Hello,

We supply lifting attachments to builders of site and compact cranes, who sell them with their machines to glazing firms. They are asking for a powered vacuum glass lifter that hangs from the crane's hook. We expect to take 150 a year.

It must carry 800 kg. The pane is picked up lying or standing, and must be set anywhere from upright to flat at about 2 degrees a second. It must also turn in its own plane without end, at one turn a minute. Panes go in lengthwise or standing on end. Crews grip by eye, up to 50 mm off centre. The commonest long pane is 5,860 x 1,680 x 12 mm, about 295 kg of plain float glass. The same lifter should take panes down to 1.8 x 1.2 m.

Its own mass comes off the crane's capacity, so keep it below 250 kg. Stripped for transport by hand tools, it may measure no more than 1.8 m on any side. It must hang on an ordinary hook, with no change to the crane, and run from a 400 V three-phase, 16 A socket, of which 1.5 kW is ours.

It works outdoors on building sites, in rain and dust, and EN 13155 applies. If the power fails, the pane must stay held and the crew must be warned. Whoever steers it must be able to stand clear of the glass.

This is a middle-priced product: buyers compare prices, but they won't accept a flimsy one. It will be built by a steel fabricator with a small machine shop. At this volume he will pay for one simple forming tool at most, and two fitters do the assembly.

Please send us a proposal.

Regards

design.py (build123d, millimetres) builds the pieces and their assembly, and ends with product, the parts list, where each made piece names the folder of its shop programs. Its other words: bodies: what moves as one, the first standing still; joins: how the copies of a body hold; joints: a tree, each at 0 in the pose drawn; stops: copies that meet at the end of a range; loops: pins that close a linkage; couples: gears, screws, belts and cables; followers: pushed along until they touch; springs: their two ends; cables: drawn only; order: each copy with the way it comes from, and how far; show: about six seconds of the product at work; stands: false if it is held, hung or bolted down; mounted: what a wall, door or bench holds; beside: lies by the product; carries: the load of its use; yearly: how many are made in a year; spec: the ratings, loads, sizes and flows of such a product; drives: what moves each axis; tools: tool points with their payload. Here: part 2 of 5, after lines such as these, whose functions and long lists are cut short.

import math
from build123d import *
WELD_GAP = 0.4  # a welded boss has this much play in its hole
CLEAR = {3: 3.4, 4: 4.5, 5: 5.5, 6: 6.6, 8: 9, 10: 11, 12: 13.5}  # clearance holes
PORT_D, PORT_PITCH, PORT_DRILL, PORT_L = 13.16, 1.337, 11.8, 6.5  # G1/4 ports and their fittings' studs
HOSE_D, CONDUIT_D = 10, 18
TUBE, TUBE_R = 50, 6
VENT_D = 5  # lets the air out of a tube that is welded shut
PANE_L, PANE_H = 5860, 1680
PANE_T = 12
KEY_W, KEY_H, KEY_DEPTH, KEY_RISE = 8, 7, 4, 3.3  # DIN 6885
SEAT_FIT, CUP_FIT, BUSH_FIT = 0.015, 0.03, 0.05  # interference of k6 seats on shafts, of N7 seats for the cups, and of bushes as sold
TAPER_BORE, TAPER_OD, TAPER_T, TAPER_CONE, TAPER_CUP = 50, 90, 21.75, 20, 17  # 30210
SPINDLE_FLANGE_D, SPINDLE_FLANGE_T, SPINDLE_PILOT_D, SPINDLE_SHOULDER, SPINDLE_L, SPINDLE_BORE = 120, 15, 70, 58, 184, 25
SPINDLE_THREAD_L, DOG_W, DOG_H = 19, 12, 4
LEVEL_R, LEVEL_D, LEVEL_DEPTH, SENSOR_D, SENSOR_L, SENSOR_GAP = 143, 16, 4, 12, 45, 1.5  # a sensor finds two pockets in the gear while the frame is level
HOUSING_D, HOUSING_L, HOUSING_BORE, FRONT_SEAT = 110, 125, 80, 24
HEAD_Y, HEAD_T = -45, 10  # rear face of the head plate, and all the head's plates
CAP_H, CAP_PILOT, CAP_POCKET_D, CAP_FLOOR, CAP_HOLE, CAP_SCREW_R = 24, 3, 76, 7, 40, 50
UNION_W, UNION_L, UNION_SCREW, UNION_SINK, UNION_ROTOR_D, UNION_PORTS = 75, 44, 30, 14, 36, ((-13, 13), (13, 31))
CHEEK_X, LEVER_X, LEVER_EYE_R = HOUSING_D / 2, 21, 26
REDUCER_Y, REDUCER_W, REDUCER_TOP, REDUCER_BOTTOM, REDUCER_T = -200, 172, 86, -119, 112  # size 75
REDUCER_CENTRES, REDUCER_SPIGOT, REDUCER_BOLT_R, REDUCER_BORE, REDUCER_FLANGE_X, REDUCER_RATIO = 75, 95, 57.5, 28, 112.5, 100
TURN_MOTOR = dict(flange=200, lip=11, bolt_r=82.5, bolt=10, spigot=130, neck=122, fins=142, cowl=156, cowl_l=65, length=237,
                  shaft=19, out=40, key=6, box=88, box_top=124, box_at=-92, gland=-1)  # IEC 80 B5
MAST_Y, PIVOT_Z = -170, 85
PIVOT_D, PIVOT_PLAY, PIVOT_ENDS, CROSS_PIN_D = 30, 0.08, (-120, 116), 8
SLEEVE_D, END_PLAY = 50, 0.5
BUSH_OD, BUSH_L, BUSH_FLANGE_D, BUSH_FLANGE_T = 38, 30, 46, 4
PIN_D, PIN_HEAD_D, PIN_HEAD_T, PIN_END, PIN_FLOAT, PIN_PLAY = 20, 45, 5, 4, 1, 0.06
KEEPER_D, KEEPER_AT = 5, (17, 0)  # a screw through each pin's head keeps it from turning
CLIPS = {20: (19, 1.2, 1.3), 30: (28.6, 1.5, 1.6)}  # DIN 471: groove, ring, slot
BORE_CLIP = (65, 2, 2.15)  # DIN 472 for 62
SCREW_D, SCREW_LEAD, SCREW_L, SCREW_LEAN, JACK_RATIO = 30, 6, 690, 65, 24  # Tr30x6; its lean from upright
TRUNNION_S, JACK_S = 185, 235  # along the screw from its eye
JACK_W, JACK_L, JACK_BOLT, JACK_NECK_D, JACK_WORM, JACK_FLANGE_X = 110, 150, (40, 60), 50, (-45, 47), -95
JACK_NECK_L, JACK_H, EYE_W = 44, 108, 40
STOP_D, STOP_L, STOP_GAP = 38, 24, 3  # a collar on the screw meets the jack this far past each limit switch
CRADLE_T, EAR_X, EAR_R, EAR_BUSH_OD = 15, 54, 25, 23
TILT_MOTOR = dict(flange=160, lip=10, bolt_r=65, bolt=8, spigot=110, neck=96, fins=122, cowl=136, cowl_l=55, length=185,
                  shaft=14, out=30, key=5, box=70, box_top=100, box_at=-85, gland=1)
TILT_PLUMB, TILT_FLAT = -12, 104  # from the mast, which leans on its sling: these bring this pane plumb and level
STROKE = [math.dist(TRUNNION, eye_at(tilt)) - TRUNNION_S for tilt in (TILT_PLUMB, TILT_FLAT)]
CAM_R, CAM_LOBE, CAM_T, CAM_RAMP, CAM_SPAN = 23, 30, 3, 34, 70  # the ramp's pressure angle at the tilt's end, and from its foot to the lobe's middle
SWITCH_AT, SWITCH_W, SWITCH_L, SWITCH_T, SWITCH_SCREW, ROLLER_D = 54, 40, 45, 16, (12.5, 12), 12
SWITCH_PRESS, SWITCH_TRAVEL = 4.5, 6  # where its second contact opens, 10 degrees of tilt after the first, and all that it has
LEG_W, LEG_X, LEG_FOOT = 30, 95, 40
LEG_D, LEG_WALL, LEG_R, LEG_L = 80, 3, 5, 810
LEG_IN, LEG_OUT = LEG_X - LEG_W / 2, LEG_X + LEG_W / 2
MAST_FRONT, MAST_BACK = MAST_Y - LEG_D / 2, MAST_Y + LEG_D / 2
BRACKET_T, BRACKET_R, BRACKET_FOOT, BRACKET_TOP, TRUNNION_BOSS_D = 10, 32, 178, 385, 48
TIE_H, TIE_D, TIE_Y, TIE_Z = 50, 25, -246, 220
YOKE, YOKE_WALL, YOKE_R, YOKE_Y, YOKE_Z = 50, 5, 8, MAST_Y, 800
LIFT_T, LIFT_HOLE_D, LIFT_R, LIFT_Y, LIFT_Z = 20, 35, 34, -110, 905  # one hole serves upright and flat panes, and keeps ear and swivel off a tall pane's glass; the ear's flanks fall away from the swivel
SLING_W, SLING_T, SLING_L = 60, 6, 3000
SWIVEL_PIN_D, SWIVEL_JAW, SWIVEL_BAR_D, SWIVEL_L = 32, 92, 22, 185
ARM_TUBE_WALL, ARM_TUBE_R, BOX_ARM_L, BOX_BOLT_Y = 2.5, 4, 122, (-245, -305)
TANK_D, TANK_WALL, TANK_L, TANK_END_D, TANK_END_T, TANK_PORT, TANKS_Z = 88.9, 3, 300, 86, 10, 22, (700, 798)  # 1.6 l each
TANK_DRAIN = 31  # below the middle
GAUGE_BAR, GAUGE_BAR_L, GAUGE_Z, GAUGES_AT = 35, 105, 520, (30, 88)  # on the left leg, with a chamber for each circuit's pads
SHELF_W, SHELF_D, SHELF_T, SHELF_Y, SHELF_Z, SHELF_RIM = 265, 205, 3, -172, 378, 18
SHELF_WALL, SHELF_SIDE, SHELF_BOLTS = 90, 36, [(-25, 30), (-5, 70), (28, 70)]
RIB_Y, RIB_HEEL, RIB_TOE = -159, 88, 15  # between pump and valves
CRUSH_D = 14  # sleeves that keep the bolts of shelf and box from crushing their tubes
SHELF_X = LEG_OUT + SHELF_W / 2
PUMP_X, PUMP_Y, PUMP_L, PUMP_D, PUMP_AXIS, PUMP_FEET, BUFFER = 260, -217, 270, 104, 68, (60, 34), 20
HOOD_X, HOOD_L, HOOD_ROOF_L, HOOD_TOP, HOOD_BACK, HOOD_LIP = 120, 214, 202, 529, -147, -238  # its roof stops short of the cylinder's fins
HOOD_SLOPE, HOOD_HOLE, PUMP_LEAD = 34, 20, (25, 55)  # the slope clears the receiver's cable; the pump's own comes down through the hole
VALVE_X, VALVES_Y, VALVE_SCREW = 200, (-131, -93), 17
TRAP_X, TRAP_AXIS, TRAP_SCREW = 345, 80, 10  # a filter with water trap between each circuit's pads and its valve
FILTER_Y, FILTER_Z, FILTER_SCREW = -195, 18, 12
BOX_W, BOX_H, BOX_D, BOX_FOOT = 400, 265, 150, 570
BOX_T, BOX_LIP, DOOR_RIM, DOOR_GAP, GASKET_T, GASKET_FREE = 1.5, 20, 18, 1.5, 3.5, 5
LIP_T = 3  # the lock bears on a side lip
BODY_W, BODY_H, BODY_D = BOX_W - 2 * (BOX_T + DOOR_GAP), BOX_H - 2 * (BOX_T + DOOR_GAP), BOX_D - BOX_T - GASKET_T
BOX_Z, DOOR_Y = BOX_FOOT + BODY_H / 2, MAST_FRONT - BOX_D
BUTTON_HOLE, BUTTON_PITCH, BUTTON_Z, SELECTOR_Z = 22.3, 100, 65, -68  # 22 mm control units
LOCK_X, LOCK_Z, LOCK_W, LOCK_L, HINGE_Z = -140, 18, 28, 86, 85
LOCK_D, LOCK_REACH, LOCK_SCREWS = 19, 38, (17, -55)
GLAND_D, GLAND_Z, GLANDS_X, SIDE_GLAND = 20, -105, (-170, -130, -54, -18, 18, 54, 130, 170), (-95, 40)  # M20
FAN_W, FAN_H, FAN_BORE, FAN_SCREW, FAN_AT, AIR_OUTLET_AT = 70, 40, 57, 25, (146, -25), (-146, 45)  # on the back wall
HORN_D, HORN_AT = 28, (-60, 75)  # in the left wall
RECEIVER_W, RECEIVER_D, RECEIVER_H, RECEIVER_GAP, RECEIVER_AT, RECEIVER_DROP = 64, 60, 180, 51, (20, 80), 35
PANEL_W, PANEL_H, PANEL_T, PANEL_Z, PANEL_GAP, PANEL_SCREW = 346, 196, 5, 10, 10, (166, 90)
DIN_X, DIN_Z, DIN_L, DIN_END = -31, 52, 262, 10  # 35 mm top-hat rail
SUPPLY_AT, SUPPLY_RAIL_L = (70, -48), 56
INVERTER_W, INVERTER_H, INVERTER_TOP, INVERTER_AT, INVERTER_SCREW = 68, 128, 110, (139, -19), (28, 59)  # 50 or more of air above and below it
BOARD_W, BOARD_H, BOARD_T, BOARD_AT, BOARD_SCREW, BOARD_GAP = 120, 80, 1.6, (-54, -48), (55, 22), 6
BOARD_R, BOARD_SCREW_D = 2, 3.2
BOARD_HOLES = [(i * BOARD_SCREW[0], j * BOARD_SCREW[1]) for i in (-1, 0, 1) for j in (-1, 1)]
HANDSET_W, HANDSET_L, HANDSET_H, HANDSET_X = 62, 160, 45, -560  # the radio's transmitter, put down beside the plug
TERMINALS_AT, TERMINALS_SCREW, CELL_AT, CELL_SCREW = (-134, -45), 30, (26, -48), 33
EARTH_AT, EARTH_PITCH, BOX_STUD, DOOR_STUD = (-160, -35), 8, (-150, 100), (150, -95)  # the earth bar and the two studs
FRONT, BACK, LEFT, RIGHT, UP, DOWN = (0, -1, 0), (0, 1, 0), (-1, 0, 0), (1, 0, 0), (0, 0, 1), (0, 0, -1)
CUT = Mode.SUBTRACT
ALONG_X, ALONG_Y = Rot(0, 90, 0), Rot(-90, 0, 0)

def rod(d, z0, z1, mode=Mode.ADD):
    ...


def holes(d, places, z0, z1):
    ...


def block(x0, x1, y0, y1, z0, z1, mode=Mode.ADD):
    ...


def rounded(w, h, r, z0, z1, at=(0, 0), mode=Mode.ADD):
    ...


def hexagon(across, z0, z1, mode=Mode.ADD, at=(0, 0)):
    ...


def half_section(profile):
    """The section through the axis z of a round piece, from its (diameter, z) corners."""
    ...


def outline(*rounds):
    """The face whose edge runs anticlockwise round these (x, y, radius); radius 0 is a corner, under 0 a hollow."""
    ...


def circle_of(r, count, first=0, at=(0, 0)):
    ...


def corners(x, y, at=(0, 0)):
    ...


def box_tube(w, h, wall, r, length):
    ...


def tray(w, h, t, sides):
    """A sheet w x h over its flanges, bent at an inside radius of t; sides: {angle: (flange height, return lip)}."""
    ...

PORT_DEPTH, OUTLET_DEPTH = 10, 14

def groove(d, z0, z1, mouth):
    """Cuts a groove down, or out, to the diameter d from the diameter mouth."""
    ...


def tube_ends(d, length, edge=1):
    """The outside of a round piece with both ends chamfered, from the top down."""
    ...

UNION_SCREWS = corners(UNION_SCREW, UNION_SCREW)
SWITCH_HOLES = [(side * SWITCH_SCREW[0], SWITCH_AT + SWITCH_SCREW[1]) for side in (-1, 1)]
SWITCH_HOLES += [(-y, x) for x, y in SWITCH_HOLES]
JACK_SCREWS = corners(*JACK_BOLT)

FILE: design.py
def make_trunnion_boss():
    with BuildPart() as boss:
        rod(TRUNNION_BOSS_D, 0, BRACKET_T)
        rod(PIN_D, 0, BRACKET_T, CUT)
        holes(KEEPER_D, [KEEPER_AT], 0, BRACKET_T)
    return boss.part


TIE_L = 2 * (LEG_IN - BRACKET_T)


def make_bracket_tie():
    with BuildPart() as tie:
        box_tube(TIE_D, TIE_H, LEG_WALL, LEG_R, TIE_L)
    return tie.part


def make_yoke():
    with BuildPart() as yoke:
        box_tube(YOKE, YOKE, YOKE_WALL, YOKE_R, 2 * LEG_IN)
        with Locations(Pos(0, 0, LEG_IN / 2) * ALONG_Y):
            rod(VENT_D, -YOKE, 0, CUT)
    return yoke.part


def make_lifting_plate():
    """Its own x is the product's y."""
    with BuildPart() as plate:
        front, foot = MAST_FRONT + 1, YOKE_Z - YOKE / 2 - 20
        extrude(outline((front + 10, foot + 10, 10), (MAST_BACK - 11, foot + 10, 10), (MAST_BACK + 24, YOKE_Z + 35, -25),
                        (LIFT_Y, LIFT_Z, LIFT_R), (front + LIFT_R, LIFT_Z - LIFT_R / 2, LIFT_R)), amount=LIFT_T)
        rounded(YOKE + WELD_GAP, YOKE + WELD_GAP, YOKE_R, 0, LIFT_T, at=(YOKE_Y, YOKE_Z), mode=CUT)
        holes(LIFT_HOLE_D, [(LIFT_Y, LIFT_Z)], 0, LIFT_T)
    return plate.part


def make_box_arm():
    with BuildPart() as arm:
        box_tube(LEG_W, LEG_W, ARM_TUBE_WALL, ARM_TUBE_R, BOX_ARM_L)
        with Locations(*[Pos(0, 0, MAST_FRONT - y) * ALONG_Y for y in BOX_BOLT_Y]):
            rod(CRUSH_D, -LEG_W, LEG_W, CUT)
    return arm.part


def make_tank_tube():
    with BuildPart() as tube:
        rod(TANK_D, 0, TANK_L)
        rod(TANK_D - 2 * TANK_WALL, 0, TANK_L, CUT)
    return tube.part


TANK_PORTS = circle_of(TANK_PORT, 2) + [(0, -TANK_DRAIN)]


def make_tank_end():
    with BuildPart() as end:
        rod(TANK_END_D, 0, TANK_END_T)
        holes(PORT_D, TANK_PORTS, 0, TANK_END_T)
    return end.part


def make_gauge_bar():
    """Each chamber has the gauge on -x, the hose from its pads on +x and the alarm switch on +y."""
    half = GAUGE_BAR / 2
    with BuildPart() as bar:
        block(-half, half, -half, half, 0, GAUGE_BAR_L)
        with Locations(*[Pos(0, 0, z) * turn for z in GAUGES_AT for turn in (ALONG_X, Rot(0, -90, 0), ALONG_Y)]):
            rod(PORT_DRILL, 0, half, CUT)
            rod(PORT_D, half - PORT_DEPTH, half, CUT)
    return bar.part


SHELF_SIDES = {0: (SHELF_SIDE, 0), 90: (SHELF_RIM, 0), 180: (SHELF_WALL, 0), 270: (SHELF_RIM, 0)}
PUMP_HOLES = corners(*PUMP_FEET, at=(PUMP_X - SHELF_X, PUMP_Y - SHELF_Y))
VALVE_HOLES, TRAP_HOLES = [[(x - SHELF_X + side * screw, y - SHELF_Y) for y in VALVES_Y for side in (-1, 1)] for x, screw in ((VALVE_X, VALVE_SCREW), (TRAP_X, TRAP_SCREW))]
SHELF_HOLES = [(CLEAR[6], *at) for at in PUMP_HOLES] + [(CLEAR[4], *at) for at in VALVE_HOLES + TRAP_HOLES]
SHELF_SIDE_HOLES = [(180, CLEAR[8], SHELF_Y - MAST_Y - y, z) for y, z in SHELF_BOLTS]  # side, diameter, along it, height
SHELF_SIDE_HOLES += [(0, CLEAR[4], FILTER_Y - SHELF_Y + side * FILTER_SCREW, FILTER_Z) for side in (-1, 1)]


def pierce(w, h, t, floor_holes, side_holes):
    for d, x, y in floor_holes:
        holes(d, [(x, y)], 0, t)
    for angle, d, along, height in side_holes:
        with Locations(Rot(0, 0, angle) * Pos((h if angle % 180 else w) / 2, along, height) * ALONG_X):
            rod(d, -t, 0, CUT)


def make_pump_shelf():
    with BuildPart() as shelf:
        tray(SHELF_W, SHELF_D, SHELF_T, SHELF_SIDES)
        pierce(SHELF_W, SHELF_D, SHELF_T, SHELF_HOLES, SHELF_SIDE_HOLES)
    return shelf.part


def make_shelf_rib():
    """It carries the shelf's floor to the two upper bolts."""
    with BuildPart() as rib:
        heel, toe, bend = SHELF_T - SHELF_W / 2, SHELF_W / 2 - 3 * SHELF_T, SHELF_T + 1
        extrude(outline((heel + bend, SHELF_T, 0), (toe, SHELF_T, 0), (toe, RIB_TOE, 0), (heel + 12, RIB_HEEL, 0), (heel, RIB_HEEL, 0), (heel, SHELF_T + bend, 0)), amount=SHELF_T, dir=UP)
    return rib.part


def make_pump_hood():
    """Its own x is the product's y. Its lip lies under the shelf, and its ends and back are open for the fan's air."""
    with BuildPart() as hood:
        t, front = SHELF_T, SHELF_Y - SHELF_D / 2 - 0.5
        y, top = front + t, HOOD_TOP - t
        bends = [(y, SHELF_Z + t), (y, top - HOOD_SLOPE), (y + HOOD_SLOPE, top)]
        extrude(outline((HOOD_LIP, SHELF_Z - t, 0), (HOOD_LIP, SHELF_Z, 0), *[(*at, -t) for at in bends],
                        (HOOD_BACK, HOOD_TOP, 0), (HOOD_BACK, HOOD_TOP + t, 0), *[(*at, 2 * t) for at in bends[::-1]]), amount=HOOD_L, dir=UP)
        block(front - 2 * t, HOOD_BACK + t, SHELF_Z + 100, HOOD_TOP + 2 * t, HOOD_ROOF_L, HOOD_L + t, CUT)
        with Locations(*[Pos(PUMP_Y - PUMP_FEET[1], SHELF_Z, PUMP_X + side * PUMP_FEET[0] - HOOD_X) * ALONG_Y for side in (-1, 1)]):
            rod(CLEAR[6], -t, 0, CUT)
        with Locations(Pos(PUMP_Y + PUMP_LEAD[1], HOOD_TOP, PUMP_X + PUMP_LEAD[0] - HOOD_X) * ALONG_Y):
            rod(HOOD_HOLE, 0, t, CUT)
    return hood.part


# ---------------------------------------------------------------- control box

BODY_SIDES = {0: (BODY_D - LIP_T, 0), 90: (BODY_D, BOX_LIP), 180: (BODY_D - LIP_T, 0), 270: (BODY_D, BOX_LIP)}
PANEL_FEET, FAN_SCREWS = corners(*PANEL_SCREW, at=(0, PANEL_Z)), corners(FAN_SCREW, FAN_SCREW, FAN_AT) + corners(FAN_SCREW, FAN_SCREW, AIR_OUTLET_AT)
BODY_HOLES = [(GLAND_D + 0.2, x, GLAND_Z) for x in GLANDS_X] + [(FAN_BORE, *FAN_AT), (FAN_BORE, *AIR_OUTLET_AT)]
BODY_HOLES += [(CLEAR[4], *at) for at in PANEL_FEET + FAN_SCREWS]
BODY_SIDE_HOLES = [(270, CLEAR[8], side * LEG_X, MAST_FRONT - y) for side in (-1, 1) for y in BOX_BOLT_Y]
BODY_SIDE_HOLES += [(0, GLAND_D + 0.2, *SIDE_GLAND), (0, CLEAR[8], *RECEIVER_AT), (180, HORN_D + 0.5, *HORN_AT)]
DOOR_SIDES = {angle: (DOOR_RIM, 0) for angle in (0, 180, 90, 270)}
BUTTONS = [(k * BUTTON_PITCH, BUTTON_Z) for k in (-1, 0, 1)] + [(0, SELECTOR_Z)]
DOOR_HOLES = [(BUTTON_HOLE, *at) for at in BUTTONS] + [(2.3, -LOCK_X, LOCK_Z + z) for z in LOCK_SCREWS]


def make_box_body():
    with BuildPart() as body:
        tray(BODY_W, BODY_H, BOX_T, BODY_SIDES)
        pierce(BODY_W, BODY_H, BOX_T, BODY_HOLES, BODY_SIDE_HOLES)
    return body.part


def make_box_lip():
    """The two short sides get their lips welded on: the brake can't reach them."""
    with BuildPart() as lip:
        root, edge = BODY_H / 2 - 2 * BOX_T, BODY_H / 2 - BOX_LIP
        extrude(outline((-BOX_LIP, -edge, 0), (-2 * BOX_T, -root, 0), (0, -root, 0), (0, root, 0), (-2 * BOX_T, root, 0), (-BOX_LIP, edge, 0)), amount=LIP_T, dir=UP)
    return lip.part


def lock_hole():
    """The lock goes in with its tongue turned down."""
    return outline((-LOCK_X, LOCK_Z, LOCK_D / 2 + 0.2), (-LOCK_X, LOCK_Z - LOCK_REACH, 8))


def make_box_door():
    with BuildPart() as door:
        tray(BOX_W, BOX_H, BOX_T, DOOR_SIDES)
        pierce(BOX_W, BOX_H, BOX_T, DOOR_HOLES, [])
        extrude(lock_hole(), amount=BOX_T, dir=UP, mode=CUT)
    return door.part


GASKET_EDGES = [(BODY_W - inset, BODY_H - inset, 4) for inset in (8, 32)]  # outside and inside: width, height, radius


def make_door_gasket():
    with BuildPart() as gasket:
        rounded(*GASKET_EDGES[0], 0, GASKET_FREE)
        rounded(*GASKET_EDGES[1], 0, GASKET_FREE, mode=CUT)
    return gasket.part


beside = lambda at, dx, dy: [(at[0] - dx, at[1] - dy), (at[0] + dx, at[1] + dy)]
DIN_SCREWS = beside((DIN_X, DIN_Z), DIN_L / 2 - DIN_END, 0) + beside(SUPPLY_AT, SUPPLY_RAIL_L / 2 - DIN_END, 0)
INVERTER_SCREWS = beside(INVERTER_AT, *INVERTER_SCREW)
TERMINAL_SCREWS = beside(TERMINALS_AT, 0, TERMINALS_SCREW) + beside(EARTH_AT, 0, TERMINALS_SCREW) + beside(CELL_AT, 0, CELL_SCREW)
PANEL_TAPS = {4: DIN_SCREWS + INVERTER_SCREWS, 3: [(BOARD_AT[0] + x, BOARD_AT[1] + y) for x, y in BOARD_HOLES] + TERMINAL_SCREWS}


def make_mounting_panel():
    with BuildPart() as panel:
        rounded(PANEL_W, PANEL_H, 4, 0, PANEL_T)
        holes(CLEAR[4], corners(*PANEL_SCREW), 0, PANEL_T)
        for d, places in PANEL_TAPS.items():
            holes(d, places, 0, PANEL_T)
    return panel.part


def make_vacuum_board():
    with BuildPart() as board:
        rounded(BOARD_W, BOARD_H, BOARD_R, 0, BOARD_T)
        holes(BOARD_SCREW_D, BOARD_HOLES, 0, BOARD_T)
    return board.part


# ---------------------------------------------------------------- standard parts

CAP_HEADS = {3: (5.5, 2.5), 4: (7, 3), 5: (8.5, 4), 6: (10, 5), 8: (13, 6), 10: (16, 8), 12: (18, 10)}  # head, key
HEXAGONS = {5: (8, 3.5, 4.7, 6.2), 8: (13, 5.3, 6.8, 9.2), 10: (16, 6.4, 8.4, 11.4), 16: (24, 10, 14.8, 19.6)}  # across, head, nut, with insert
PAN_HEADS = {3: (5.6, 2.4), 4: (8, 3.1)}
WASHERS = {6: (6.4, 12, 1.6), 10: (10.5, 20, 2), 16: (17, 34, 6)}


def shank(d, length):
    revolve(half_section([(0, 0), (d, 0), (d, 0.6 - length), (d - 1.2, -length), (0, -length)]), Axis.Z)


def make_cap_screw(d, length):
    head, key = CAP_HEADS[d]
    with BuildPart() as screw:
        revolve(half_section([(0, 0), (head, 0), (head, 0.9 * d), (0.9 * head, d), (0, d)]), Axis.Z)
        hexagon(key, 0.45 * d, d, CUT)
        shank(d, length)
    return screw.part


def make_button_screw(length):
    with BuildPart() as screw:
        revolve(half_section([(0, 0), (10.5, 0), (10.5, 0.6), (8.6, 2.2), (5.6, 3.3), (0, 3.3)]), Axis.Z)
        hexagon(4, 1.2, 3.3, CUT)
        shank(6, length)
    return screw.part


def make_pan_screw(d, length):
    head, high = PAN_HEADS[d]
    with BuildPart() as screw:
        revolve(half_section([(0, 0), (head, 0), (head, 0.45 * high), (0.6 * head, high), (0, high)]), Axis.Z)
        with PolarLocations(0, 2, 0, 180):
            block(-head / 4, head / 4, -d / 10, d / 10, 0.4 * high, high, CUT)
        shank(d, length)
    return screw.part


def make_tapping_screw():
    with BuildPart() as screw:
        revolve(half_section([(0, 2.4), (3.6, 2.4), (5.5, 1.4), (5.5, 0), (2.9, 0), (2.9, -7.2), (0.6, -9.5), (0, -9.5)]), Axis.Z)
    return screw.part


def make_bolt(d, length):
    with BuildPart() as bolt:
        hexagon(HEXAGONS[d][0], 0, HEXAGONS[d][1])
        shank(d, length)
    return bolt.part


def make_set_screw(d, length):
    with BuildPart() as screw:
        revolve(half_section([(0, 0), (d - 2, 0), (d, -1), (d, 1.5 - length), (d - 3, -length), (0, -length)]), Axis.Z)
        hexagon(d / 2, -0.6 * d, 0, CUT)
    return screw.part


def make_shoulder_screw():
    with BuildPart() as screw:
        revolve(half_section([(0, 9), (17, 9), (18, 8.5), (18, 0), (12, 0), (12, -TUBE), (0, -TUBE)]), Axis.Z)
        hexagon(6, 4, 9, CUT)
        shank(10, TUBE + 16)
    return screw.part


def make_lock_nut(d):
    across, _, high, top = HEXAGONS[d]
    with BuildPart() as nut:
        hexagon(across, 0, high)
        revolve(half_section([(0, high), (0.94 * across, high), (0.8 * across, top), (0, top)]), Axis.Z)
        rod(d, 0, top, CUT)
    return nut.part


def make_ring(bore, d, length):
    with BuildPart() as ring:
        rod(d, 0, length)
        rod(bore, 0, length, CUT)
    return ring.part


def make_dowel(d, length):
    with BuildPart() as pin:
        revolve(half_section([(0, length), *tube_ends(d, length, 0.8), (0, 0)]), Axis.Z)
    return pin.part


def make_spring_pin():
    with BuildPart() as pin:
        revolve(half_section(tube_ends(CROSS_PIN_D, SLEEVE_D, 0.5) + [(5, 0), (5, SLEEVE_D)]), Axis.Z)
        block(0, CROSS_PIN_D, -0.4, 0.4, 0, SLEEVE_D, CUT)
    return pin.part


def make_round_nut(thread, d, high):
    with BuildPart() as nut:
        revolve(half_section([(thread, 0), (d - 6, 0), (d, 1.5), (d, high - 0.5), (d - 1, high), (thread, high)]), Axis.Z)
        with PolarLocations(d / 2, 4, 45):
            block(-2.5, 2.5, -3, 3, 0, high, CUT)
    return nut.part


def make_spacer(d, across, length):
    with BuildPart() as spacer:
        hexagon(across, 0, length)
        rod(d, 0, length, CUT)
    return spacer.part


def make_key(length):
    with BuildPart() as key:
        with BuildSketch():
            SlotOverall(length, KEY_W)
        extrude(amount=KEY_H)
    return key.part


def make_circlip(d):
    floor, thick, _ = CLIPS[d]
    with BuildPart() as clip:
        with Locations((0, 0.6)):
            rod(floor + 0.19 * d, 0, thick)
        block(-0.21 * d, 0.21 * d, -0.63 * d, 0, 0, thick)
        rod(floor, 0, thick, CUT)
        block(-0.07 * d, 0.07 * d, -d, 0, 0, thick, CUT)
        holes(1.6, [(side * 0.14 * d, -0.555 * d) for side in (-1, 1)], 0, thick)
    return clip.part


def make_bore_circlip():
    floor, thick, _ = BORE_CLIP
    with BuildPart() as clip:
        rod(floor, 0, thick)
        holes(floor - 9, [(0, -1)], 0, thick)
        block(-4, 4, -floor, 0, 0, thick, CUT)
    return clip.part


def make_pivot_bush():
    with BuildPart() as bush:
        rod(BUSH_OD + BUSH_FIT, 0, BUSH_L - BUSH_FLANGE_T)
        rod(BUSH_FLANGE_D, -BUSH_FLANGE_T, 0)
        rod(PIVOT_D, -BUSH_FLANGE_T, BUSH_L, CUT)
    return bush.part


def race(bore, d, width, outer, balls=0):
    """One ring of a ball bearing, on z = 0; the inner one carries the balls."""
    mid, ball = (bore + d) / 2, 0.29 * (d - bore)
    with BuildPart() as ring:
        rod(d if outer else mid - 0.6 * ball, 0, width)
        rod(mid + 0.6 * ball if outer else bore, 0, width, CUT)
        with Locations((0, 0, width / 2)):
            if outer:
                Torus(mid / 2, ball / 2 + 0.03, mode=CUT)
            else:
                with PolarLocations(mid / 2, balls, 7):
                    Sphere(ball / 2, rotation=(0, 90, 0))
    return ring.part


def make_sealed_bearing(bore, d, width):
    """A bearing inside a bought unit; its balls lie behind its shields."""
    inner, outer = bore + 0.28 * (d - bore), d - 0.28 * (d - bore)
    with BuildPart() as bearing:
        revolve(half_section([(bore + 0.06, 0), (inner, 0), (inner, 1), (outer, 1), (outer, 0), (d, 0), (d, width), (outer, width),
                              (outer, width - 1), (inner, width - 1), (inner, width), (bore + 0.06, width)]), Axis.Z)
    return bearing.part


RACE_D = lambda z: 73.4 + 0.573 * z  # the 30210's outer raceway, from the cup's back


def make_taper_cup():
    with BuildPart() as cup:
        revolve(half_section([(RACE_D(0), 0), (TAPER_OD - 3, 0), (TAPER_OD, 1.5), (TAPER_OD, TAPER_CUP), (RACE_D(TAPER_CUP), TAPER_CUP)]), Axis.Z)
    return cup.part


def make_taper_cone():
    low = TAPER_T - TAPER_CONE
    with BuildPart() as cone:
        revolve(half_section([(TAPER_BORE, low), (60.5, low), (60.5, 4.3), (58.5, 4.3), (64.5, 18), (70, 18), (70, TAPER_T), (TAPER_BORE + 3, TAPER_T), (TAPER_BORE, TAPER_T - 1.5)]), Axis.Z)
        with Locations(*[Rot(0, 0, 18 * k) * Pos(0, 0, -128) * Rot(0, 14.12, 0) * Pos(0, 0, 143.5) for k in range(20)]):
            Cone(4.45, 4.89, 13.4)
    return cone.part


def make_shaft_seal(bore, d, width):
    """Drawn free: its lip and its rubber coat stand into shaft and bore."""
    h = d - bore
    section = [(0.93, 0), (1.02, 0.1), (1.02, 0.9), (0.93, 1), (0.74, 1), (0.72, 0.28), (0.3, 0.28), (0.4, 0.7), (0.25, 0.95), (-0.1, 0.72), (0.2, 0.28), (0.22, 0)]
    with BuildPart() as seal:
        revolve(half_section([(bore + a * h, b * width) for a, b in section]), Axis.Z)
    return seal.part


def make_tube_plug(w, h, wall, r):
    # Its ribs are drawn as one skirt, squeezed to the tube
    with BuildPart() as plug:
        rounded(w, h, r, 0, 5)
        fillet(plug.faces().sort_by(Axis.Z)[-1].edges(), 2)
        rounded(w - 2 * wall, h - 2 * wall, r - wall, -16, 0)
        rounded(w - 2 * wall - 4, h - 2 * wall - 4, 1, -16, 0, mode=CUT)
    return plug.part


def make_cable_tie(w, h, r, round_d):
    """Drawn tight round a tube and the hose that lies on its +y face."""
    band = lambda more: outline(*[(i * (w / 2 - r), j * (h / 2 - r), r + more) for i, j in ((-1, 1), (-1, -1), (1, -1), (1, 1))], (0, h / 2 + round_d / 2 + 0.5, round_d / 2 + 0.5 + more))
    with BuildPart() as tie:
        extrude(band(1.3), amount=2.4, both=True)
        block(w / 2 + 0.5, w / 2 + 6, h / 2 - r - 8, h / 2 - r, -4, 4)
        extrude(band(0), amount=2.4, both=True, mode=CUT)
    return tie.part


# ---------------------------------------------------------------- vacuum parts

ELBOW_H, ELBOW_REACH, FITTING_H, SOCKET_L, SHUT_OFF_H, CHECK_VALVE_H = 18, 27, 24, 18, 32, 45


def stud():
    revolve(half_section([(0, 0), (PORT_D, 0), (PORT_D, 0.8 - PORT_L), (PORT_D - 1.6, -PORT_L), (0, -PORT_L)]), Axis.Z)


def socket(end):
    """A push-in socket for the hose along z, with its collar at end."""
    rod(17.5, end - SOCKET_L - 3, end - 2.5)
    rod(14, end - 3, end)
    rod(HOSE_D + 0.2, end - SOCKET_L, end, CUT)


def make_elbow():
    with BuildPart() as elbow:
        stud()
        hexagon(17, 0, 5.5)
        rod(16, 0, ELBOW_H + 8)
        with Locations(Pos(0, 0, ELBOW_H) * ALONG_X):
            rod(14, 0, 8)
            socket(ELBOW_REACH)
            rod(6, 0, ELBOW_REACH, CUT)
        rod(7, -PORT_L, ELBOW_H + 4, CUT)
    return elbow.part


def make_fitting(high=FITTING_H):
    with BuildPart() as fitting:
        stud()
        hexagon(18, 0, 6)
        rod(17.5, 0, high - SOCKET_L)
        socket(high)
        rod(7, -PORT_L, high, CUT)
    return fitting.part


def make_drain_plug():
    with BuildPart() as plug:
        stud()
        rod(18, 0, 3)
        hexagon(6, -3, 3, CUT)
    return plug.part


def make_shut_off_valve():
    """An angle valve with its spindle on top; its body swivels on the stud."""
    with BuildPart() as valve:
        add(make_elbow())
        rod(16, ELBOW_H + 8, SHUT_OFF_H)
        rod(6.1, SHUT_OFF_H - 7, SHUT_OFF_H, CUT)
    return valve.part


def make_valve_handle():
    with BuildPart() as handle:
        rod(6, SHUT_OFF_H - 6.9, SHUT_OFF_H + 1)
        rod(15, SHUT_OFF_H + 0.1, SHUT_OFF_H + 3)
        rounded(24, 5, 2, SHUT_OFF_H + 2, SHUT_OFF_H + 10)
    return handle.part


def make_gauge():
    with BuildPart() as gauge:
        stud()
        block(-7, 7, -7, 7, 0, 12)
        revolve(half_section([(0, 12), (46, 12), (50, 14), (50, 34), (52, 34), (52, 40), (46, 40), (46, 36), (0, 36)]), Axis.Z)
        block(-4, 18, -0.8, 0.8, 37, 37.6)  # pointer
        rod(5, 36, 38)
        rod(3, -PORT_L, 0, CUT)
    return gauge.part


def make_gauge_dial():
    with BuildPart() as dial:
        rod(45.8, 36, 36.5)
        rod(5.2, 36, 36.5, CUT)
        with PolarLocations(19, 11, -45, 270, endpoint=True):
            block(-2, 2, -0.4, 0.4, 36, 36.5, CUT)
    return dial.part


VACUUM_SWITCH_H = 56


def make_vacuum_switch():
    with BuildPart() as switch:
        stud()
        hexagon(24, 0, 14)
        revolve(half_section([(0, 14), (24, 14), (24, 40), (11, 50), (11, VACUUM_SWITCH_H), (0, VACUUM_SWITCH_H)]), Axis.Z)
        rod(3, -PORT_L, 0, CUT)
    return switch.part


VALVE_W, VALVE_H, VALVE_PORT, VALVE_TOP = 46, 36, 40, 96


def make_release_valve():
    """Tank on -x, pads on +x, vent with its strainer on +y."""
    with BuildPart() as valve:
        rounded(VALVE_W, 32, 2, 0, VALVE_H)
        rounded(34, 30, 5, VALVE_H, VALVE_TOP - 14)
        rod(18, VALVE_H, VALVE_TOP)
        with Locations(*[Pos(0, 0, VALVE_H / 2) * Rot(0, side * 90, 0) for side in (-1, 1)]):
            socket(VALVE_PORT)
            rod(7, 0, VALVE_PORT, CUT)
        with Locations(Pos(0, 0, VALVE_H / 2) * ALONG_Y):
            rod(14, 13, 16, CUT)
        holes(4, beside((0, 0), VALVE_SCREW, 0), 0, 8)
    return valve.part


FILTER_X, FILTER_PORT = 20, 40


def make_filter():
    """On its back at x = 0: the pump's socket on +x, one for each tank on +y."""
    with BuildPart() as strainer:
        rounded(2 * FILTER_X, 44, 4, -20, 20, at=(FILTER_X, 0))
        with Locations((FILTER_X, 0)):
            rod(32, -50, -20)
            with Locations(ALONG_X):
                socket(FILTER_PORT)
        with Locations(*[Pos(x, 0, 0) * ALONG_Y for x in (FILTER_X - 10, FILTER_X + 10)]):
            socket(FILTER_PORT)
        with Locations(*[Pos(0, side * FILTER_SCREW, 0) * ALONG_X for side in (-1, 1)]):
            rod(4, 0, 8, CUT)
    return strainer.part


TRAP_TOP = TRAP_AXIS + 36


def make_line_filter():
    """It stands on its bracket: pads on +x, valve on -x, and a branch on top for the gauge. The bowl unscrews downward."""
    with BuildPart() as trap:
        block(-22, 16, -16, 16, 0, 8)
        block(-22, -19, -16, 16, 0, TRAP_AXIS + 15)
        rounded(38, 34, 4, TRAP_AXIS - 15, TRAP_AXIS + 15)
        rod(30, 26, TRAP_AXIS - 15)
        socket(TRAP_TOP)
        with Locations(*[Pos(0, 0, TRAP_AXIS) * Rot(0, side * 90, 0) for side in (-1, 1)]):
            socket(FILTER_PORT)
            rod(7, 0, FILTER_PORT, CUT)
        rod(26, 28, TRAP_AXIS - 15, CUT)
        rod(7, TRAP_AXIS - 15, TRAP_TOP, CUT)
        holes(4, beside((0, 0), TRAP_SCREW, 0), 0, 8)
    return trap.part


PUMP_INLET = (PUMP_L / 2 + 18, 0, PUMP_AXIS + 30)


def make_pump_motor():
    with BuildPart() as motor:
        with Locations(Pos(0, 0, PUMP_AXIS) * ALONG_X):
            rod(PUMP_D, -35, 65)
        for side in (-1, 1):
            x = side * PUMP_FEET[0]
            block(x - 12, x + 12, -PUMP_FEET[1] - 12, PUMP_FEET[1] + 12, 0, 10)
        block(-PUMP_FEET[0], PUMP_FEET[0], -18, 18, 4, PUMP_AXIS - PUMP_D / 2 - 0.5)
        block(-30, 55, -18, 18, 4, PUMP_AXIS)
        block(-20, 40, 30, PUMP_D / 2 + 14, PUMP_AXIS + 5, PUMP_AXIS + 45)  # terminal box
        holes(6, corners(*PUMP_FEET), 0, 10)
    return motor.part


def make_pump_cowl():
    with BuildPart() as cowl:
        section = half_section([(0, -35), (PUMP_D - 2, -35), (PUMP_D - 2, -88), (PUMP_D - 14, -92), (PUMP_D - 14, -100), (PUMP_D - 6, -102), (PUMP_D - 6, -128), (PUMP_D - 20, -PUMP_L / 2), (0, -PUMP_L / 2)])
        revolve(Pos(0, 0, PUMP_AXIS) * ALONG_X * section, Axis((0, 0, PUMP_AXIS), RIGHT))
        with Locations(*[Pos(0, 0, PUMP_AXIS) * Rot(30 * k, 0, 0) for k in range(12)]):
            block(-126, -106, -3, 3, PUMP_D / 2 - 7, PUMP_D, CUT)  # air slots
    return cowl.part


def make_pump_head():
    with BuildPart() as head:
        with Locations(Pos(0, 0, PUMP_AXIS) * ALONG_X):
            rod(PUMP_D - 4, 65, PUMP_L / 2 - 8)
            rod(PUMP_D - 16, 65, PUMP_L / 2)
        for k in range(4):  # cooling fins of the cylinder
            rounded(56, 64, 8, PUMP_AXIS + 44 + 8 * k, PUMP_AXIS + 47 + 8 * k, at=(97, 0))
        with Locations((97, 0)):
            rod(44, PUMP_AXIS, PUMP_AXIS + 78)
            rod(12, PUMP_AXIS, PUMP_AXIS + 105)
            rod(24, PUMP_AXIS + 105, PUMP_AXIS + 150)  # silencer
        with Locations(Pos(0, 0, PUMP_INLET[2]) * ALONG_X):
            socket(PUMP_INLET[0])
    return head.part


def make_buffer():
    with BuildPart() as buffer:
        rod(BUFFER, 0, BUFFER)
        rod(6, BUFFER, BUFFER + 10)
        rod(6, 0, 8, CUT)
    return buffer.part


UNION_REACH = UNION_W / 2 + 16
UNION_HOSES, BARB_L = beside((0, 0), 0, 6), 18
ROTOR_END = HOUSING_L + CAP_H - SPINDLE_L - HEAD_Y - 0.5


def make_union_body():
    with BuildPart() as body:
        rounded(UNION_W, UNION_W, 3, 0, UNION_L)
        rod(58, 0, UNION_L + 5)
        with Locations(*[Pos(0, y, z) * ALONG_X for y, z in UNION_PORTS]):
            socket(UNION_REACH)
            rod(6, 5, UNION_REACH, CUT)
        rod(UNION_ROTOR_D + 0.06, 0, UNION_L, CUT)
        rod(12.06, 0, UNION_L + 5, CUT)
        holes(CLEAR[5], UNION_SCREWS, 0, UNION_L)
        holes(9.5, UNION_SCREWS, UNION_L - UNION_SINK, UNION_L + 5)
    return body.part


def make_union_rotor():
    """Its two hoses are pushed on their barbs on the bench, and go through the spindle ahead of it."""
    barb = [(0, -BARB_L), (6.2, -BARB_L), (7.8, 5 - BARB_L), (6.8, 5 - BARB_L), (7.8, 10 - BARB_L), (6.8, 10 - BARB_L), (6.8, 0), (0, 0)]
    with BuildPart() as rotor:
        rod(UNION_ROTOR_D, -ROTOR_END, UNION_L - 0.1)
        rod(12, 0, UNION_L + 9)
        with BuildSketch(Plane.XY.offset(-ROTOR_END - DOG_H)):
            Circle(UNION_ROTOR_D / 2)
            Rectangle(DOG_W - 0.2, UNION_ROTOR_D, mode=Mode.INTERSECT)
            Rectangle(DOG_W, SPINDLE_BORE + 1, mode=CUT)
        extrude(amount=DOG_H)
        for (x, y), (_, z) in zip(UNION_HOSES, UNION_PORTS):  # a ring groove and a passage for each circuit
            groove(UNION_ROTOR_D - 6, z - 3, z + 3, UNION_ROTOR_D + 2)
            revolve(Pos(x, y, -ROTOR_END) * half_section(barb), Axis((x, y, 0), UP))
            holes(5.2, [(x, y)], -ROTOR_END - BARB_L, z + 2.8)
            with Locations(Pos(x, y, z) * ALONG_X):
                rod(5, 0, UNION_ROTOR_D, CUT)
    return rotor.part

# ---------------------------------------------------------------- motors, reducer and jack

def motor_room(m):
    """The room of a motor's windings: diameter, from, to."""
    return m["fins"] - 30, m["cowl_l"] - m["length"] + 4, -m["lip"] - 30


def flange_holes(m):
    return circle_of(m["bolt_r"], 4, 45)


def motor_gland(m):
    return m["gland"] * (m["box"] / 2 + 18), m["box_top"] - 26, m["box_at"]


def make_motor_housing(m):
    """The flange's face on z = 0, the shaft toward +z, the terminal box on +y."""
    front, back, half = -m["lip"] - 32, m["cowl_l"] - m["length"], m["box"] / 2
    with BuildPart() as housing:
        with BuildSketch(Plane.XY.offset(back)):
            Circle(m["fins"] / 2 - 8)
            with PolarLocations(m["fins"] / 2 - 6, 28):
                Rectangle(12, 3)
        extrude(amount=front - back - 8)
        revolve(half_section([(0, 3.5), (m["spigot"], 3.5), (m["spigot"], 0), (m["flange"], 0), (m["flange"], -m["lip"]), (m["neck"], -m["lip"]), (m["neck"], front + 6),
                              (m["fins"] - 8, front), (m["fins"] - 8, front - 8), (m["fins"] - 20, front - 8), (m["fins"] - 20, back), (m["cowl"] - 4, back),
                              (m["cowl"] - 4, back - 6), (m["fins"] - 30, back - 14), (0, back - 14)]), Axis.Z)
        block(-half, half, m["fins"] / 2 - 22, m["box_top"] - 8, m["box_at"] - half, m["box_at"] + half)
        block(-half - 2, half + 2, m["box_top"] - 8, m["box_top"], m["box_at"] - half - 2, m["box_at"] + half + 2)
        with Locations(*[Pos(x, m["box_top"], z) * ALONG_Y for x, z in corners(half - 6, half - 6, at=(0, m["box_at"]))]):
            rod(7, 0, 2.5)  # the lid's screws
        x, y, z = motor_gland(m)
        with Locations(Pos(0, y, z) * ALONG_X):
            rod(25, m["gland"] * half, x)
        rod(*motor_room(m), CUT)
        rod(m["shaft"] + 0.1, back - 14, 3.5, CUT)
        holes(m["bolt"] + 2, flange_holes(m), -m["lip"], 0)
    return housing.part


def make_motor_stator(m):
    d, back, front = motor_room(m)
    bore = round(0.58 * d)
    with BuildPart() as stator:
        revolve(half_section([(bore, back + 22), (bore + 8, back + 20), (bore + 10, back + 4), (d - 14, back + 4), (d - 12, back + 22), (d, back + 22),
                              (d, front - 22), (d - 12, front - 22), (d - 14, front - 4), (bore + 10, front - 4), (bore + 8, front - 20), (bore, front - 22)]), Axis.Z)
    return stator.part


def make_motor_rotor(m):
    d, back, front = motor_room(m)
    tail = 10 - m["length"]
    with BuildPart() as rotor:
        rod(m["shaft"], tail, m["out"])
        rod(round(0.58 * d) - 0.6, back + 20, front - 20)
        rod(m["shaft"] + 8, back + 0.2, front - 0.2)
        block(0, m["shaft"] / 2 + 2, -m["key"] / 2, m["key"] / 2, 8, m["out"] - 3)
        rod(32, tail, tail + 24)  # fan
        with PolarLocations(0, 7):
            block(12, m["cowl"] / 2 - 12, -1.5, 1.5, tail, tail + 24)
    return rotor.part


def make_motor_cowl(m):
    d, end = m["cowl"], -m["length"]
    with BuildPart() as cowl:
        rod(d, end, end + m["cowl_l"])
        fillet(cowl.edges().group_by(Axis.Z)[0], 9)
        revolve(half_section([(0, end + 2), (d - 16, end + 2), (d - 4, end + 8), (d - 4, end + m["cowl_l"]), (0, end + m["cowl_l"])]), Axis.Z, mode=CUT)
        with BuildSketch(Plane.XY.offset(end)):  # air grille
            for k in (0.38, 0.3, 0.22, 0.14):
                Circle(d * k + 3)
                Circle(d * k - 3, mode=CUT)
            with PolarLocations(0, 3):
                Rectangle(d, 6, mode=CUT)
        extrude(amount=2, mode=CUT)
    return cowl.part


WORM_AXIS = Pos(0, -REDUCER_CENTRES, 0) * ALONG_X
REDUCER_TAPS = circle_of(REDUCER_BOLT_R, 8)
OUTPUT_BEARING, OUTPUT_AT, OUTPUT_SEAL = (45, 75, 16), 28, (45, 62, 8)
WORM_BEARING, WORM_AT = (30, 55, 13), (-70, 52)


def make_reducer_case():
    """Size 75; the output runs along z, the worm lies below it along x."""
    half, w, middle = REDUCER_T / 2, REDUCER_W / 2, (REDUCER_TOP + REDUCER_BOTTOM) / 2
    high = REDUCER_TOP - REDUCER_BOTTOM
    feet = corners(60, 76, at=(0, middle))
    with BuildPart() as case:
        rounded(REDUCER_W, high, 5, -half, half, at=(0, middle))
        for side in (-1, 1):  # both faces are sunk between rim, flange and ribs
            with BuildSketch(Plane.XY.offset(side * (half - 6))):
                with Locations((0, middle)):
                    RectangleRounded(REDUCER_W - 18, high - 18, 5)
                Circle(70, mode=CUT)
                with PolarLocations(0, 2, 0, 180):
                    Rectangle(2 * high, 9, mode=CUT)
                with Locations(*feet):
                    Circle(11, mode=CUT)
            extrude(amount=6, both=True, mode=CUT)
            for k in range(-2, 3):  # cooling ribs on top and bottom
                y = middle + side * high / 2
                block(-w + 12, w - 12, y - 6, y + 6, 18 * k - 6, 18 * k + 6, CUT)
            block(side * w - 6, side * w + 6, -36, REDUCER_TOP - 12, -half + 12, half - 12, CUT)
        rod(REDUCER_SPIGOT, -half - 3, half + 3)
        with Locations(WORM_AXIS):
            rod(84, w - 1, REDUCER_FLANGE_X)
            rod(TURN_MOTOR["flange"], REDUCER_FLANGE_X - 12, REDUCER_FLANGE_X)
            rod(64, -w - 2, 1 - w)
            rod(TURN_MOTOR["spigot"], REDUCER_FLANGE_X - 4, REDUCER_FLANGE_X, CUT)
            rod(WORM_BEARING[1], WORM_AT[0], WORM_AT[1] + WORM_BEARING[2], CUT)
            rod(34, 0, REDUCER_FLANGE_X, CUT)
            holes(TURN_MOTOR["bolt"], flange_holes(TURN_MOTOR), REDUCER_FLANGE_X - 12, REDUCER_FLANGE_X)
        rod(134, -OUTPUT_AT + 3, OUTPUT_AT - 3, CUT)
        rod(OUTPUT_BEARING[1], -OUTPUT_AT - OUTPUT_BEARING[2], OUTPUT_AT + OUTPUT_BEARING[2], CUT)
        rod(OUTPUT_SEAL[1], -half - 3, half + 3, CUT)
        for side in (-1, 1):
            holes(8, REDUCER_TAPS, side * (half - 14), side * half)
            holes(11, feet, side * (half - 12), side * half)
    return case.part


def make_reducer_wheel():
    with BuildPart() as wheel:
        rod(116, -15, 15)
        rod(54, -OUTPUT_AT, OUTPUT_AT)
        rod(OUTPUT_BEARING[0], -60, 60)
        rod(REDUCER_BORE, -60, 60, CUT)
        block(0, REDUCER_BORE / 2 + KEY_RISE, -KEY_W / 2, KEY_W / 2, -60, 60, CUT)
    return wheel.part


def worm(d, bearing, seats, ends, thread, m):
    """A worm along z between its two bearings, with the bore for the shaft of the motor m at its upper end."""
    shaft, low, high = bearing[0], seats[0] + bearing[2] + 0.05, seats[1] - 0.05
    ridges = [(dd, z + dz) for z in range(-thread, thread, 6) for dd, dz in ((d - 6, 0), (d, 1.5), (d, 3), (d - 6, 4.5))]
    with BuildPart() as part:
        revolve(half_section([(0, ends[0]), (shaft, ends[0]), (shaft, low), (shaft + 3.6, low), (shaft + 3.6, -thread - 2), *ridges, (shaft + 3.6, thread + 2), (shaft + 3.6, high),
                              (shaft, high), (shaft, ends[1] - 34), (m["shaft"] + 10, ends[1] - 34), (m["shaft"] + 10, ends[1]), (0, ends[1])]), Axis.Z)
        rod(m["shaft"], ends[1] - m["out"] + 3, ends[1], CUT)
        block(0, m["shaft"] / 2 + 2.3, -m["key"] / 2, m["key"] / 2, ends[1] - m["out"] + 3, ends[1], CUT)
    return part.part


def make_reducer_worm():
    return worm(33.8, WORM_BEARING, WORM_AT, (WORM_AT[0] + 0.2, REDUCER_FLANGE_X - 5), 30, TURN_MOTOR)


JACK_AXIS = Pos(0, *JACK_WORM) * Rot(0, -90, 0)
THRUST_BEARING, THRUST_AT = (45, 73, 20), (12, 62)
JACK_WORM_BEARING, JACK_WORM_AT = (16, 40, 12), (-52, 38)


def make_jack_case():
    """Its base lies on z = 0, the screw runs along z."""
    with BuildPart() as case:
        rounded(JACK_W, JACK_L, 8, 0, 16)
        revolve(half_section([(0, -JACK_NECK_L), (JACK_NECK_D - 2, -JACK_NECK_L), (JACK_NECK_D, 1 - JACK_NECK_L), (JACK_NECK_D, 0), (104, 8), (100, 82), (108, 84), (108, 94),
                              (62, 96), (56, JACK_H), (0, JACK_H)]), Axis.Z)
        with PolarLocations(44, 6, 30):
            rod(10, 90, 100)  # the cover's screws
        with Locations(JACK_AXIS):
            rod(54, -JACK_W / 2, JACK_W / 2)
            rod(60, -JACK_W / 2 - 4, -JACK_W / 2 + 4)
            rod(60, JACK_W / 2 - 4, -JACK_FLANGE_X)
            rod(TILT_MOTOR["flange"], -JACK_FLANGE_X - 11, -JACK_FLANGE_X)
            rod(TILT_MOTOR["spigot"], -JACK_FLANGE_X - 4, -JACK_FLANGE_X, CUT)
            rod(JACK_WORM_BEARING[1], JACK_WORM_AT[0], JACK_WORM_AT[1] + JACK_WORM_BEARING[2], CUT)
            rod(28, 0, -JACK_FLANGE_X, CUT)
            rod(JACK_WORM_BEARING[0] + 0.2, -JACK_W, 0, CUT)
            holes(TILT_MOTOR["bolt"], flange_holes(TILT_MOTOR), -JACK_FLANGE_X - 11, -JACK_FLANGE_X)
        rod(THRUST_BEARING[1], THRUST_AT[0], THRUST_AT[1] + THRUST_BEARING[2], CUT)
        rod(SCREW_D + 0.2, -JACK_NECK_L, JACK_H, CUT)
        holes(10, JACK_SCREWS, 0, 16)
    return case.part


def make_jack_wheel():
    """The bronze worm wheel is also the screw's nut."""
    # The safety nut that follows it, and takes the load if its thread wears through, is drawn in one with it
    with BuildPart() as wheel:
        rod(63.8, THRUST_AT[0] + THRUST_BEARING[2] + 0.03, THRUST_AT[1] - 0.03)
        rod(THRUST_BEARING[0], THRUST_AT[0] + 0.5, THRUST_AT[1] + THRUST_BEARING[2] - 0.5)
        rod(SCREW_D + 0.1, 0, JACK_H, CUT)
    return wheel.part


def make_jack_worm():
    return worm(26, JACK_WORM_BEARING, JACK_WORM_AT, (-95, -JACK_FLANGE_X - 5), 18, TILT_MOTOR)


def make_jack_screw():
    """From its eye along z."""
    # The trapezoidal thread is drawn as rings
    ridges = [(SCREW_D - cut, z + dz) for z in range(62, SCREW_L - 16, SCREW_LEAD) for cut, dz in ((0, 0), (6, 0.9), (6, 3), (0, 3.9))]
    with BuildPart() as screw:
        revolve(half_section([(0, 20), (STOP_D, 20), (STOP_D, 56), (SCREW_D, 58), *ridges, (SCREW_D, SCREW_L - 8), (36, SCREW_L - 8), (36, SCREW_L - 3), (14, SCREW_L - 3), (14, SCREW_L), (0, SCREW_L)]), Axis.Z)
        for z in (JACK_S - JACK_NECK_L + STROKE[0] - STOP_GAP - STOP_L, JACK_S + JACK_H + STROKE[1] + STOP_GAP):
            rod(STOP_D, z, z + STOP_L)
        with Locations(ALONG_X):
            rod(2 * LEVER_EYE_R, -EYE_W / 2, EYE_W / 2)
            rod(EAR_BUSH_OD, -LEVER_X, LEVER_X, CUT)
    return screw.part


def make_limit_switch():
    """Drawn about the pivot that it looks at."""
    with BuildPart() as switch:
        rounded(SWITCH_W, SWITCH_L, 3, 0, SWITCH_T, at=(0, SWITCH_AT + SWITCH_L / 2))
        with Locations(Pos(0, SWITCH_AT, SWITCH_T / 2) * ALONG_Y):
            rod(14, -8, 0)
            rod(10, SWITCH_L, SWITCH_L + 10)
            rod(8.1, -8, 12, CUT)
        holes(CLEAR[4], SWITCH_HOLES[:2], 0, SWITCH_T)
    return switch.part


roller_at = lambda ramp: (CAM_R + ROLLER_D / 2) / math.cos(math.radians(ramp))
ROLLER_AT = roller_at(CAM_RAMP) - SWITCH_PRESS
UPRIGHT_PRESS = round(roller_at(CAM_RAMP + TILT_PLUMB) - ROLLER_AT, 2)


def make_switch_plunger():
    with BuildPart() as plunger:
        with Locations((0, ROLLER_AT, SWITCH_T / 2)):
            rod(ROLLER_D, -2.5, 2.5)
            with Locations(ALONG_Y):
                rod(8, 0, SWITCH_AT + 12 - SWITCH_TRAVEL - ROLLER_AT)
    return plunger.part


def make_level_sensor():
    with BuildPart() as sensor:
        rod(SENSOR_D, 0, SENSOR_L - 8)
        rod(SENSOR_D - 2, SENSOR_L - 8, SENSOR_L)
    return sensor.part


# ---------------------------------------------------------------- swivel, sling and pane

SWIVEL_BAR_Z = SWIVEL_L - SWIVEL_BAR_D / 2


def make_swivel_jaw():
    with BuildPart() as jaw:
        with BuildSketch(Plane.YZ):
            with Locations((0, (SWIVEL_JAW - 58) / 2)):
                SlotOverall(SWIVEL_JAW + 2, 60, rotation=90)
        extrude(amount=26, both=True)
        rod(62, 52, SWIVEL_JAW)
        block(-LIFT_T / 2 - 0.5, LIFT_T / 2 + 0.5, -40, 40, -40, 50, CUT)
        with Locations(ALONG_X):
            rod(SWIVEL_PIN_D + 0.1, -30, 30, CUT)
        rod(24.1, 60, SWIVEL_JAW, CUT)
        rod(44.2, 60, 74.1, CUT)
    return jaw.part


def make_swivel_eye():
    side, bar = SLING_W / 2 + SWIVEL_BAR_D / 2 + 12, SWIVEL_BAR_D / 2
    with BuildPart() as eye:
        with BuildLine(Plane.XZ):
            FilletPolyline((-12, SWIVEL_JAW + 16), (-side, SWIVEL_JAW + 40), (-side, SWIVEL_BAR_Z), (side, SWIVEL_BAR_Z), (side, SWIVEL_JAW + 40), (12, SWIVEL_JAW + 16), radius=18)
        with BuildSketch(Plane((-12, 0, SWIVEL_JAW + 16), z_dir=(12 - side, 0, 24))):
            Circle(bar)
        sweep()
        revolve(half_section([(0, 61), (44, 61), (44, 74), (24, 74), (24, SWIVEL_JAW + 0.5), (60, SWIVEL_JAW + 0.5), (60, SWIVEL_JAW + 24), (48, SWIVEL_JAW + 33), (0, SWIVEL_JAW + 33)]), Axis.Z)
    return eye.part


def make_swivel_bolt():
    with BuildPart() as bolt:
        hexagon(41, 26, 38)
        rod(SWIVEL_PIN_D, -26, 26)
        rod(24, -50, -26)
    return bolt.part


def make_swivel_nut():
    return make_spacer(24, 36, 19)


def make_sling():
    """Webbing with a sewn eye at each end; its own y is upright."""
    r, eye = SWIVEL_BAR_D / 2, 260
    with BuildPart() as sling:
        for end, way in ((0, 1), (SLING_L, -1)):
            extrude(outline((0, end, r + SLING_T / 2), (0, end + way * eye, SLING_T / 2)), amount=SLING_W / 2, both=True)
            extrude(outline((0, end, r), (0, end + way * (eye - 20), 0.5)), amount=SLING_W / 2, both=True, mode=CUT)
        block(-SLING_T / 2, SLING_T / 2, eye - 5, SLING_L - eye + 5, -SLING_W / 2, SLING_W / 2)
    return sling.part


def make_pane():
    with BuildPart() as pane:
        Box(PANE_L, PANE_H, PANE_T, align=(Align.CENTER, Align.CENTER, Align.MIN))
    return pane.part


# ---------------------------------------------------------------- switchgear

GLAND_H, BUTTON_DEPTH, DIN_H = 27, 47, 7.5


def make_gland():
    with BuildPart() as gland:
        hexagon(25, 0, 6.5)
        hexagon(25, 7.5, 17)
        revolve(half_section([(0, -9), (GLAND_D, -9), (GLAND_D, 0), (21, 1), (24, 17), (23, 22), (16, GLAND_H), (0, GLAND_H)]), Axis.Z)
        rod(13, -9, GLAND_H, CUT)
    return gland.part


def make_control_body(collar, depth):
    """A 22 mm control unit; the door's face is z = 0."""
    with BuildPart() as body:
        rod(29, 0, collar)
        rod(22, -24, 0)
        rounded(15, 15, 2, -depth, -24)
        rod(20.1, 2, collar, CUT)
    return body.part


def make_control_head(d, foot, top):
    with BuildPart() as head:
        rod(d, top - 0.55 * d, top)
        fillet(head.edges().group_by(Axis.Z)[-1], 0.3 * d)
        rod(min(d, 20), foot, top - 0.4 * d)
    return head.part


def make_selector_knob():
    with BuildPart() as knob:
        rod(20, 2.1, 11)
        rod(23, 10.1, 14)
        rounded(7, 27, 3, 14, 28)
    return knob.part


def make_lock_barrel():
    with BuildPart() as barrel:
        rounded(LOCK_W, LOCK_L, 6, 0, 4, at=(0, -LOCK_Z))
        rounded(18, 34, 4, 2, 4, at=(0, -30), mode=CUT)
        rod(LOCK_D, -5.9, 0)
        rod(17, 0, 5)
        rod(12.1, -6, 5, CUT)
        holes(3.2, [(0, z) for z in LOCK_SCREWS], 0, 4)
    return barrel.part


def make_lock_cam():
    grip = BOX_D - BODY_D + LIP_T
    with BuildPart() as cam:
        rod(12, -grip - 3, 6)
        tongue = Pos(0, 0, -grip - 2.5) * outline((0, 0, 9), (-LOCK_REACH, 0, 7))
        extrude(tongue, amount=0.8, dir=DOWN)
        extrude(tongue, amount=2.5, dir=UP, taper=62)  # its ramp draws the door in
        rod(15, 5.1, 6.5)
        block(-1, 1, -4, 4, 0, 7, CUT)  # keyway
    return cam.part


HINGE_X, HINGE_Y, KNUCKLE_D = BOX_W / 2 + 5, DOOR_Y + DOOR_RIM + 1, 9


def make_hinge_leaf(on_door):
    """About its pin; the door's leaf lies above the body's."""
    seat_x = (BOX_W if on_door else BODY_W) / 2 - HINGE_X
    low, high = (0, 20) if on_door else (-20, 0)
    with BuildPart() as leaf:
        rod(KNUCKLE_D, low, high)
        if on_door:
            block(seat_x, seat_x + 2.5, -16, -1, low, high)
        else:
            block(seat_x, seat_x + 2.5, 1, 22, low, high)
            block(seat_x, 0, 1, 4, low, high)
        rod(5 + 0.1 * on_door, low, high, CUT)
    return leaf.part


def make_hinge_pin():
    with BuildPart() as pin:
        rod(5, -20, 20.2)
        rod(8, 20.2, 22)
    return pin.part


def make_receiver_case():
    """Its back is at z = RECEIVER_GAP, on a shock mount that stands on z = 0."""
    with BuildPart() as case:
        rounded(RECEIVER_D, RECEIVER_H, 8, RECEIVER_GAP, RECEIVER_GAP + RECEIVER_W / 2 + 2, at=(0, -RECEIVER_DROP))
        revolve(half_section([(0, 0), (56, 0), (56, 6), (44, 9), (52, 17), (44, 25), (52, 33), (44, 41), (56, 45), (56, RECEIVER_GAP), (0, RECEIVER_GAP)]), Axis.Z)
        with Locations(Pos(0, -RECEIVER_DROP - RECEIVER_H / 2, RECEIVER_GAP + 17) * ALONG_Y):
            rod(22, -22, 0)
        rod(8, 0, 12, CUT)
    return case.part


def make_receiver_lid():
    seam, top = RECEIVER_GAP + RECEIVER_W / 2 + 2, RECEIVER_GAP + RECEIVER_W
    with BuildPart() as lid:
        rounded(RECEIVER_D, RECEIVER_H, 8, seam, top, at=(0, -RECEIVER_DROP))
        fillet(lid.faces().sort_by(Axis.Z)[-1].edges(), 6)
        rounded(RECEIVER_D - 6, RECEIVER_H - 6, 5, seam, top - 4, at=(0, -RECEIVER_DROP), mode=CUT)
        holes(7, corners(RECEIVER_D / 2 - 11, RECEIVER_H / 2 - 11, at=(0, -RECEIVER_DROP)), top - 2, top)
    return lid.part


def make_handset():
    """It lies on its back. Under the stop button are the keys: two each for tilt, rotation and release, one for grip and one for start."""
    # Its button and keys are drawn in one with the case
    with BuildPart() as handset:
        rounded(HANDSET_W, HANDSET_L, 12, 0, HANDSET_H)
        fillet(handset.faces().sort_by(Axis.Z)[-1].edges(), 5)
        with Locations((0, HANDSET_L / 2 - 26)):
            rod(26, HANDSET_H, HANDSET_H + 12)
        with Locations((0, -18)), GridLocations(26, 24, 2, 4):
            rod(15, HANDSET_H, HANDSET_H + 3)
    return handset.part


def make_air_hood(fan):
    """It stands on the wall at z = 0 and is open toward +y, the ground."""
    with BuildPart() as hood:
        rounded(FAN_W, FAN_W, 5, 0, FAN_H)
        rod(FAN_BORE, 0, FAN_H - 3, CUT)
        block(5 - FAN_W / 2, FAN_W / 2 - 5, 5 - FAN_W / 2, FAN_W, FAN_H - 14, FAN_H - 3, CUT)
        holes(4, corners(FAN_SCREW, FAN_SCREW), 0, 8)
        with PolarLocations(0, 3):
            block(0, FAN_BORE / 2 + 1, -1.5, 1.5, 1, 4)
        if fan:
            rod(31, 1, 24)
            with Locations(*[Rot(0, 0, 360 * k / 7) * Pos(21, 0, 15) * Rot(40, 0, 0) for k in range(7)]):
                Box(13, 16, 1.2)
    return hood.part


def make_horn():
    """It sits in the wall at z = 0 and sounds outward."""
    with BuildPart() as horn:
        rod(HORN_D + 8, 0, 9)
        fillet(horn.edges().group_by(Axis.Z)[-1], 2)
        rod(HORN_D, -16, 0)
        holes(4, [(0, 0), *circle_of(9, 6)], 3, 9)
    return horn.part


def make_din_rail(length):
    with BuildPart() as rail:
        block(-length / 2, length / 2, -13.5, 13.5, 0, DIN_H)
        block(-length / 2, length / 2, -17.5, 17.5, DIN_H - 1, DIN_H)
        block(-length / 2, length / 2, -12.5, 12.5, 1, DIN_H, CUT)
        holes(CLEAR[4], beside((0, 0), length / 2 - DIN_END, 0), 0, 1)
    return rail.part


DEVICE_SHOULDER, DEVICE_TOP = 50, 74
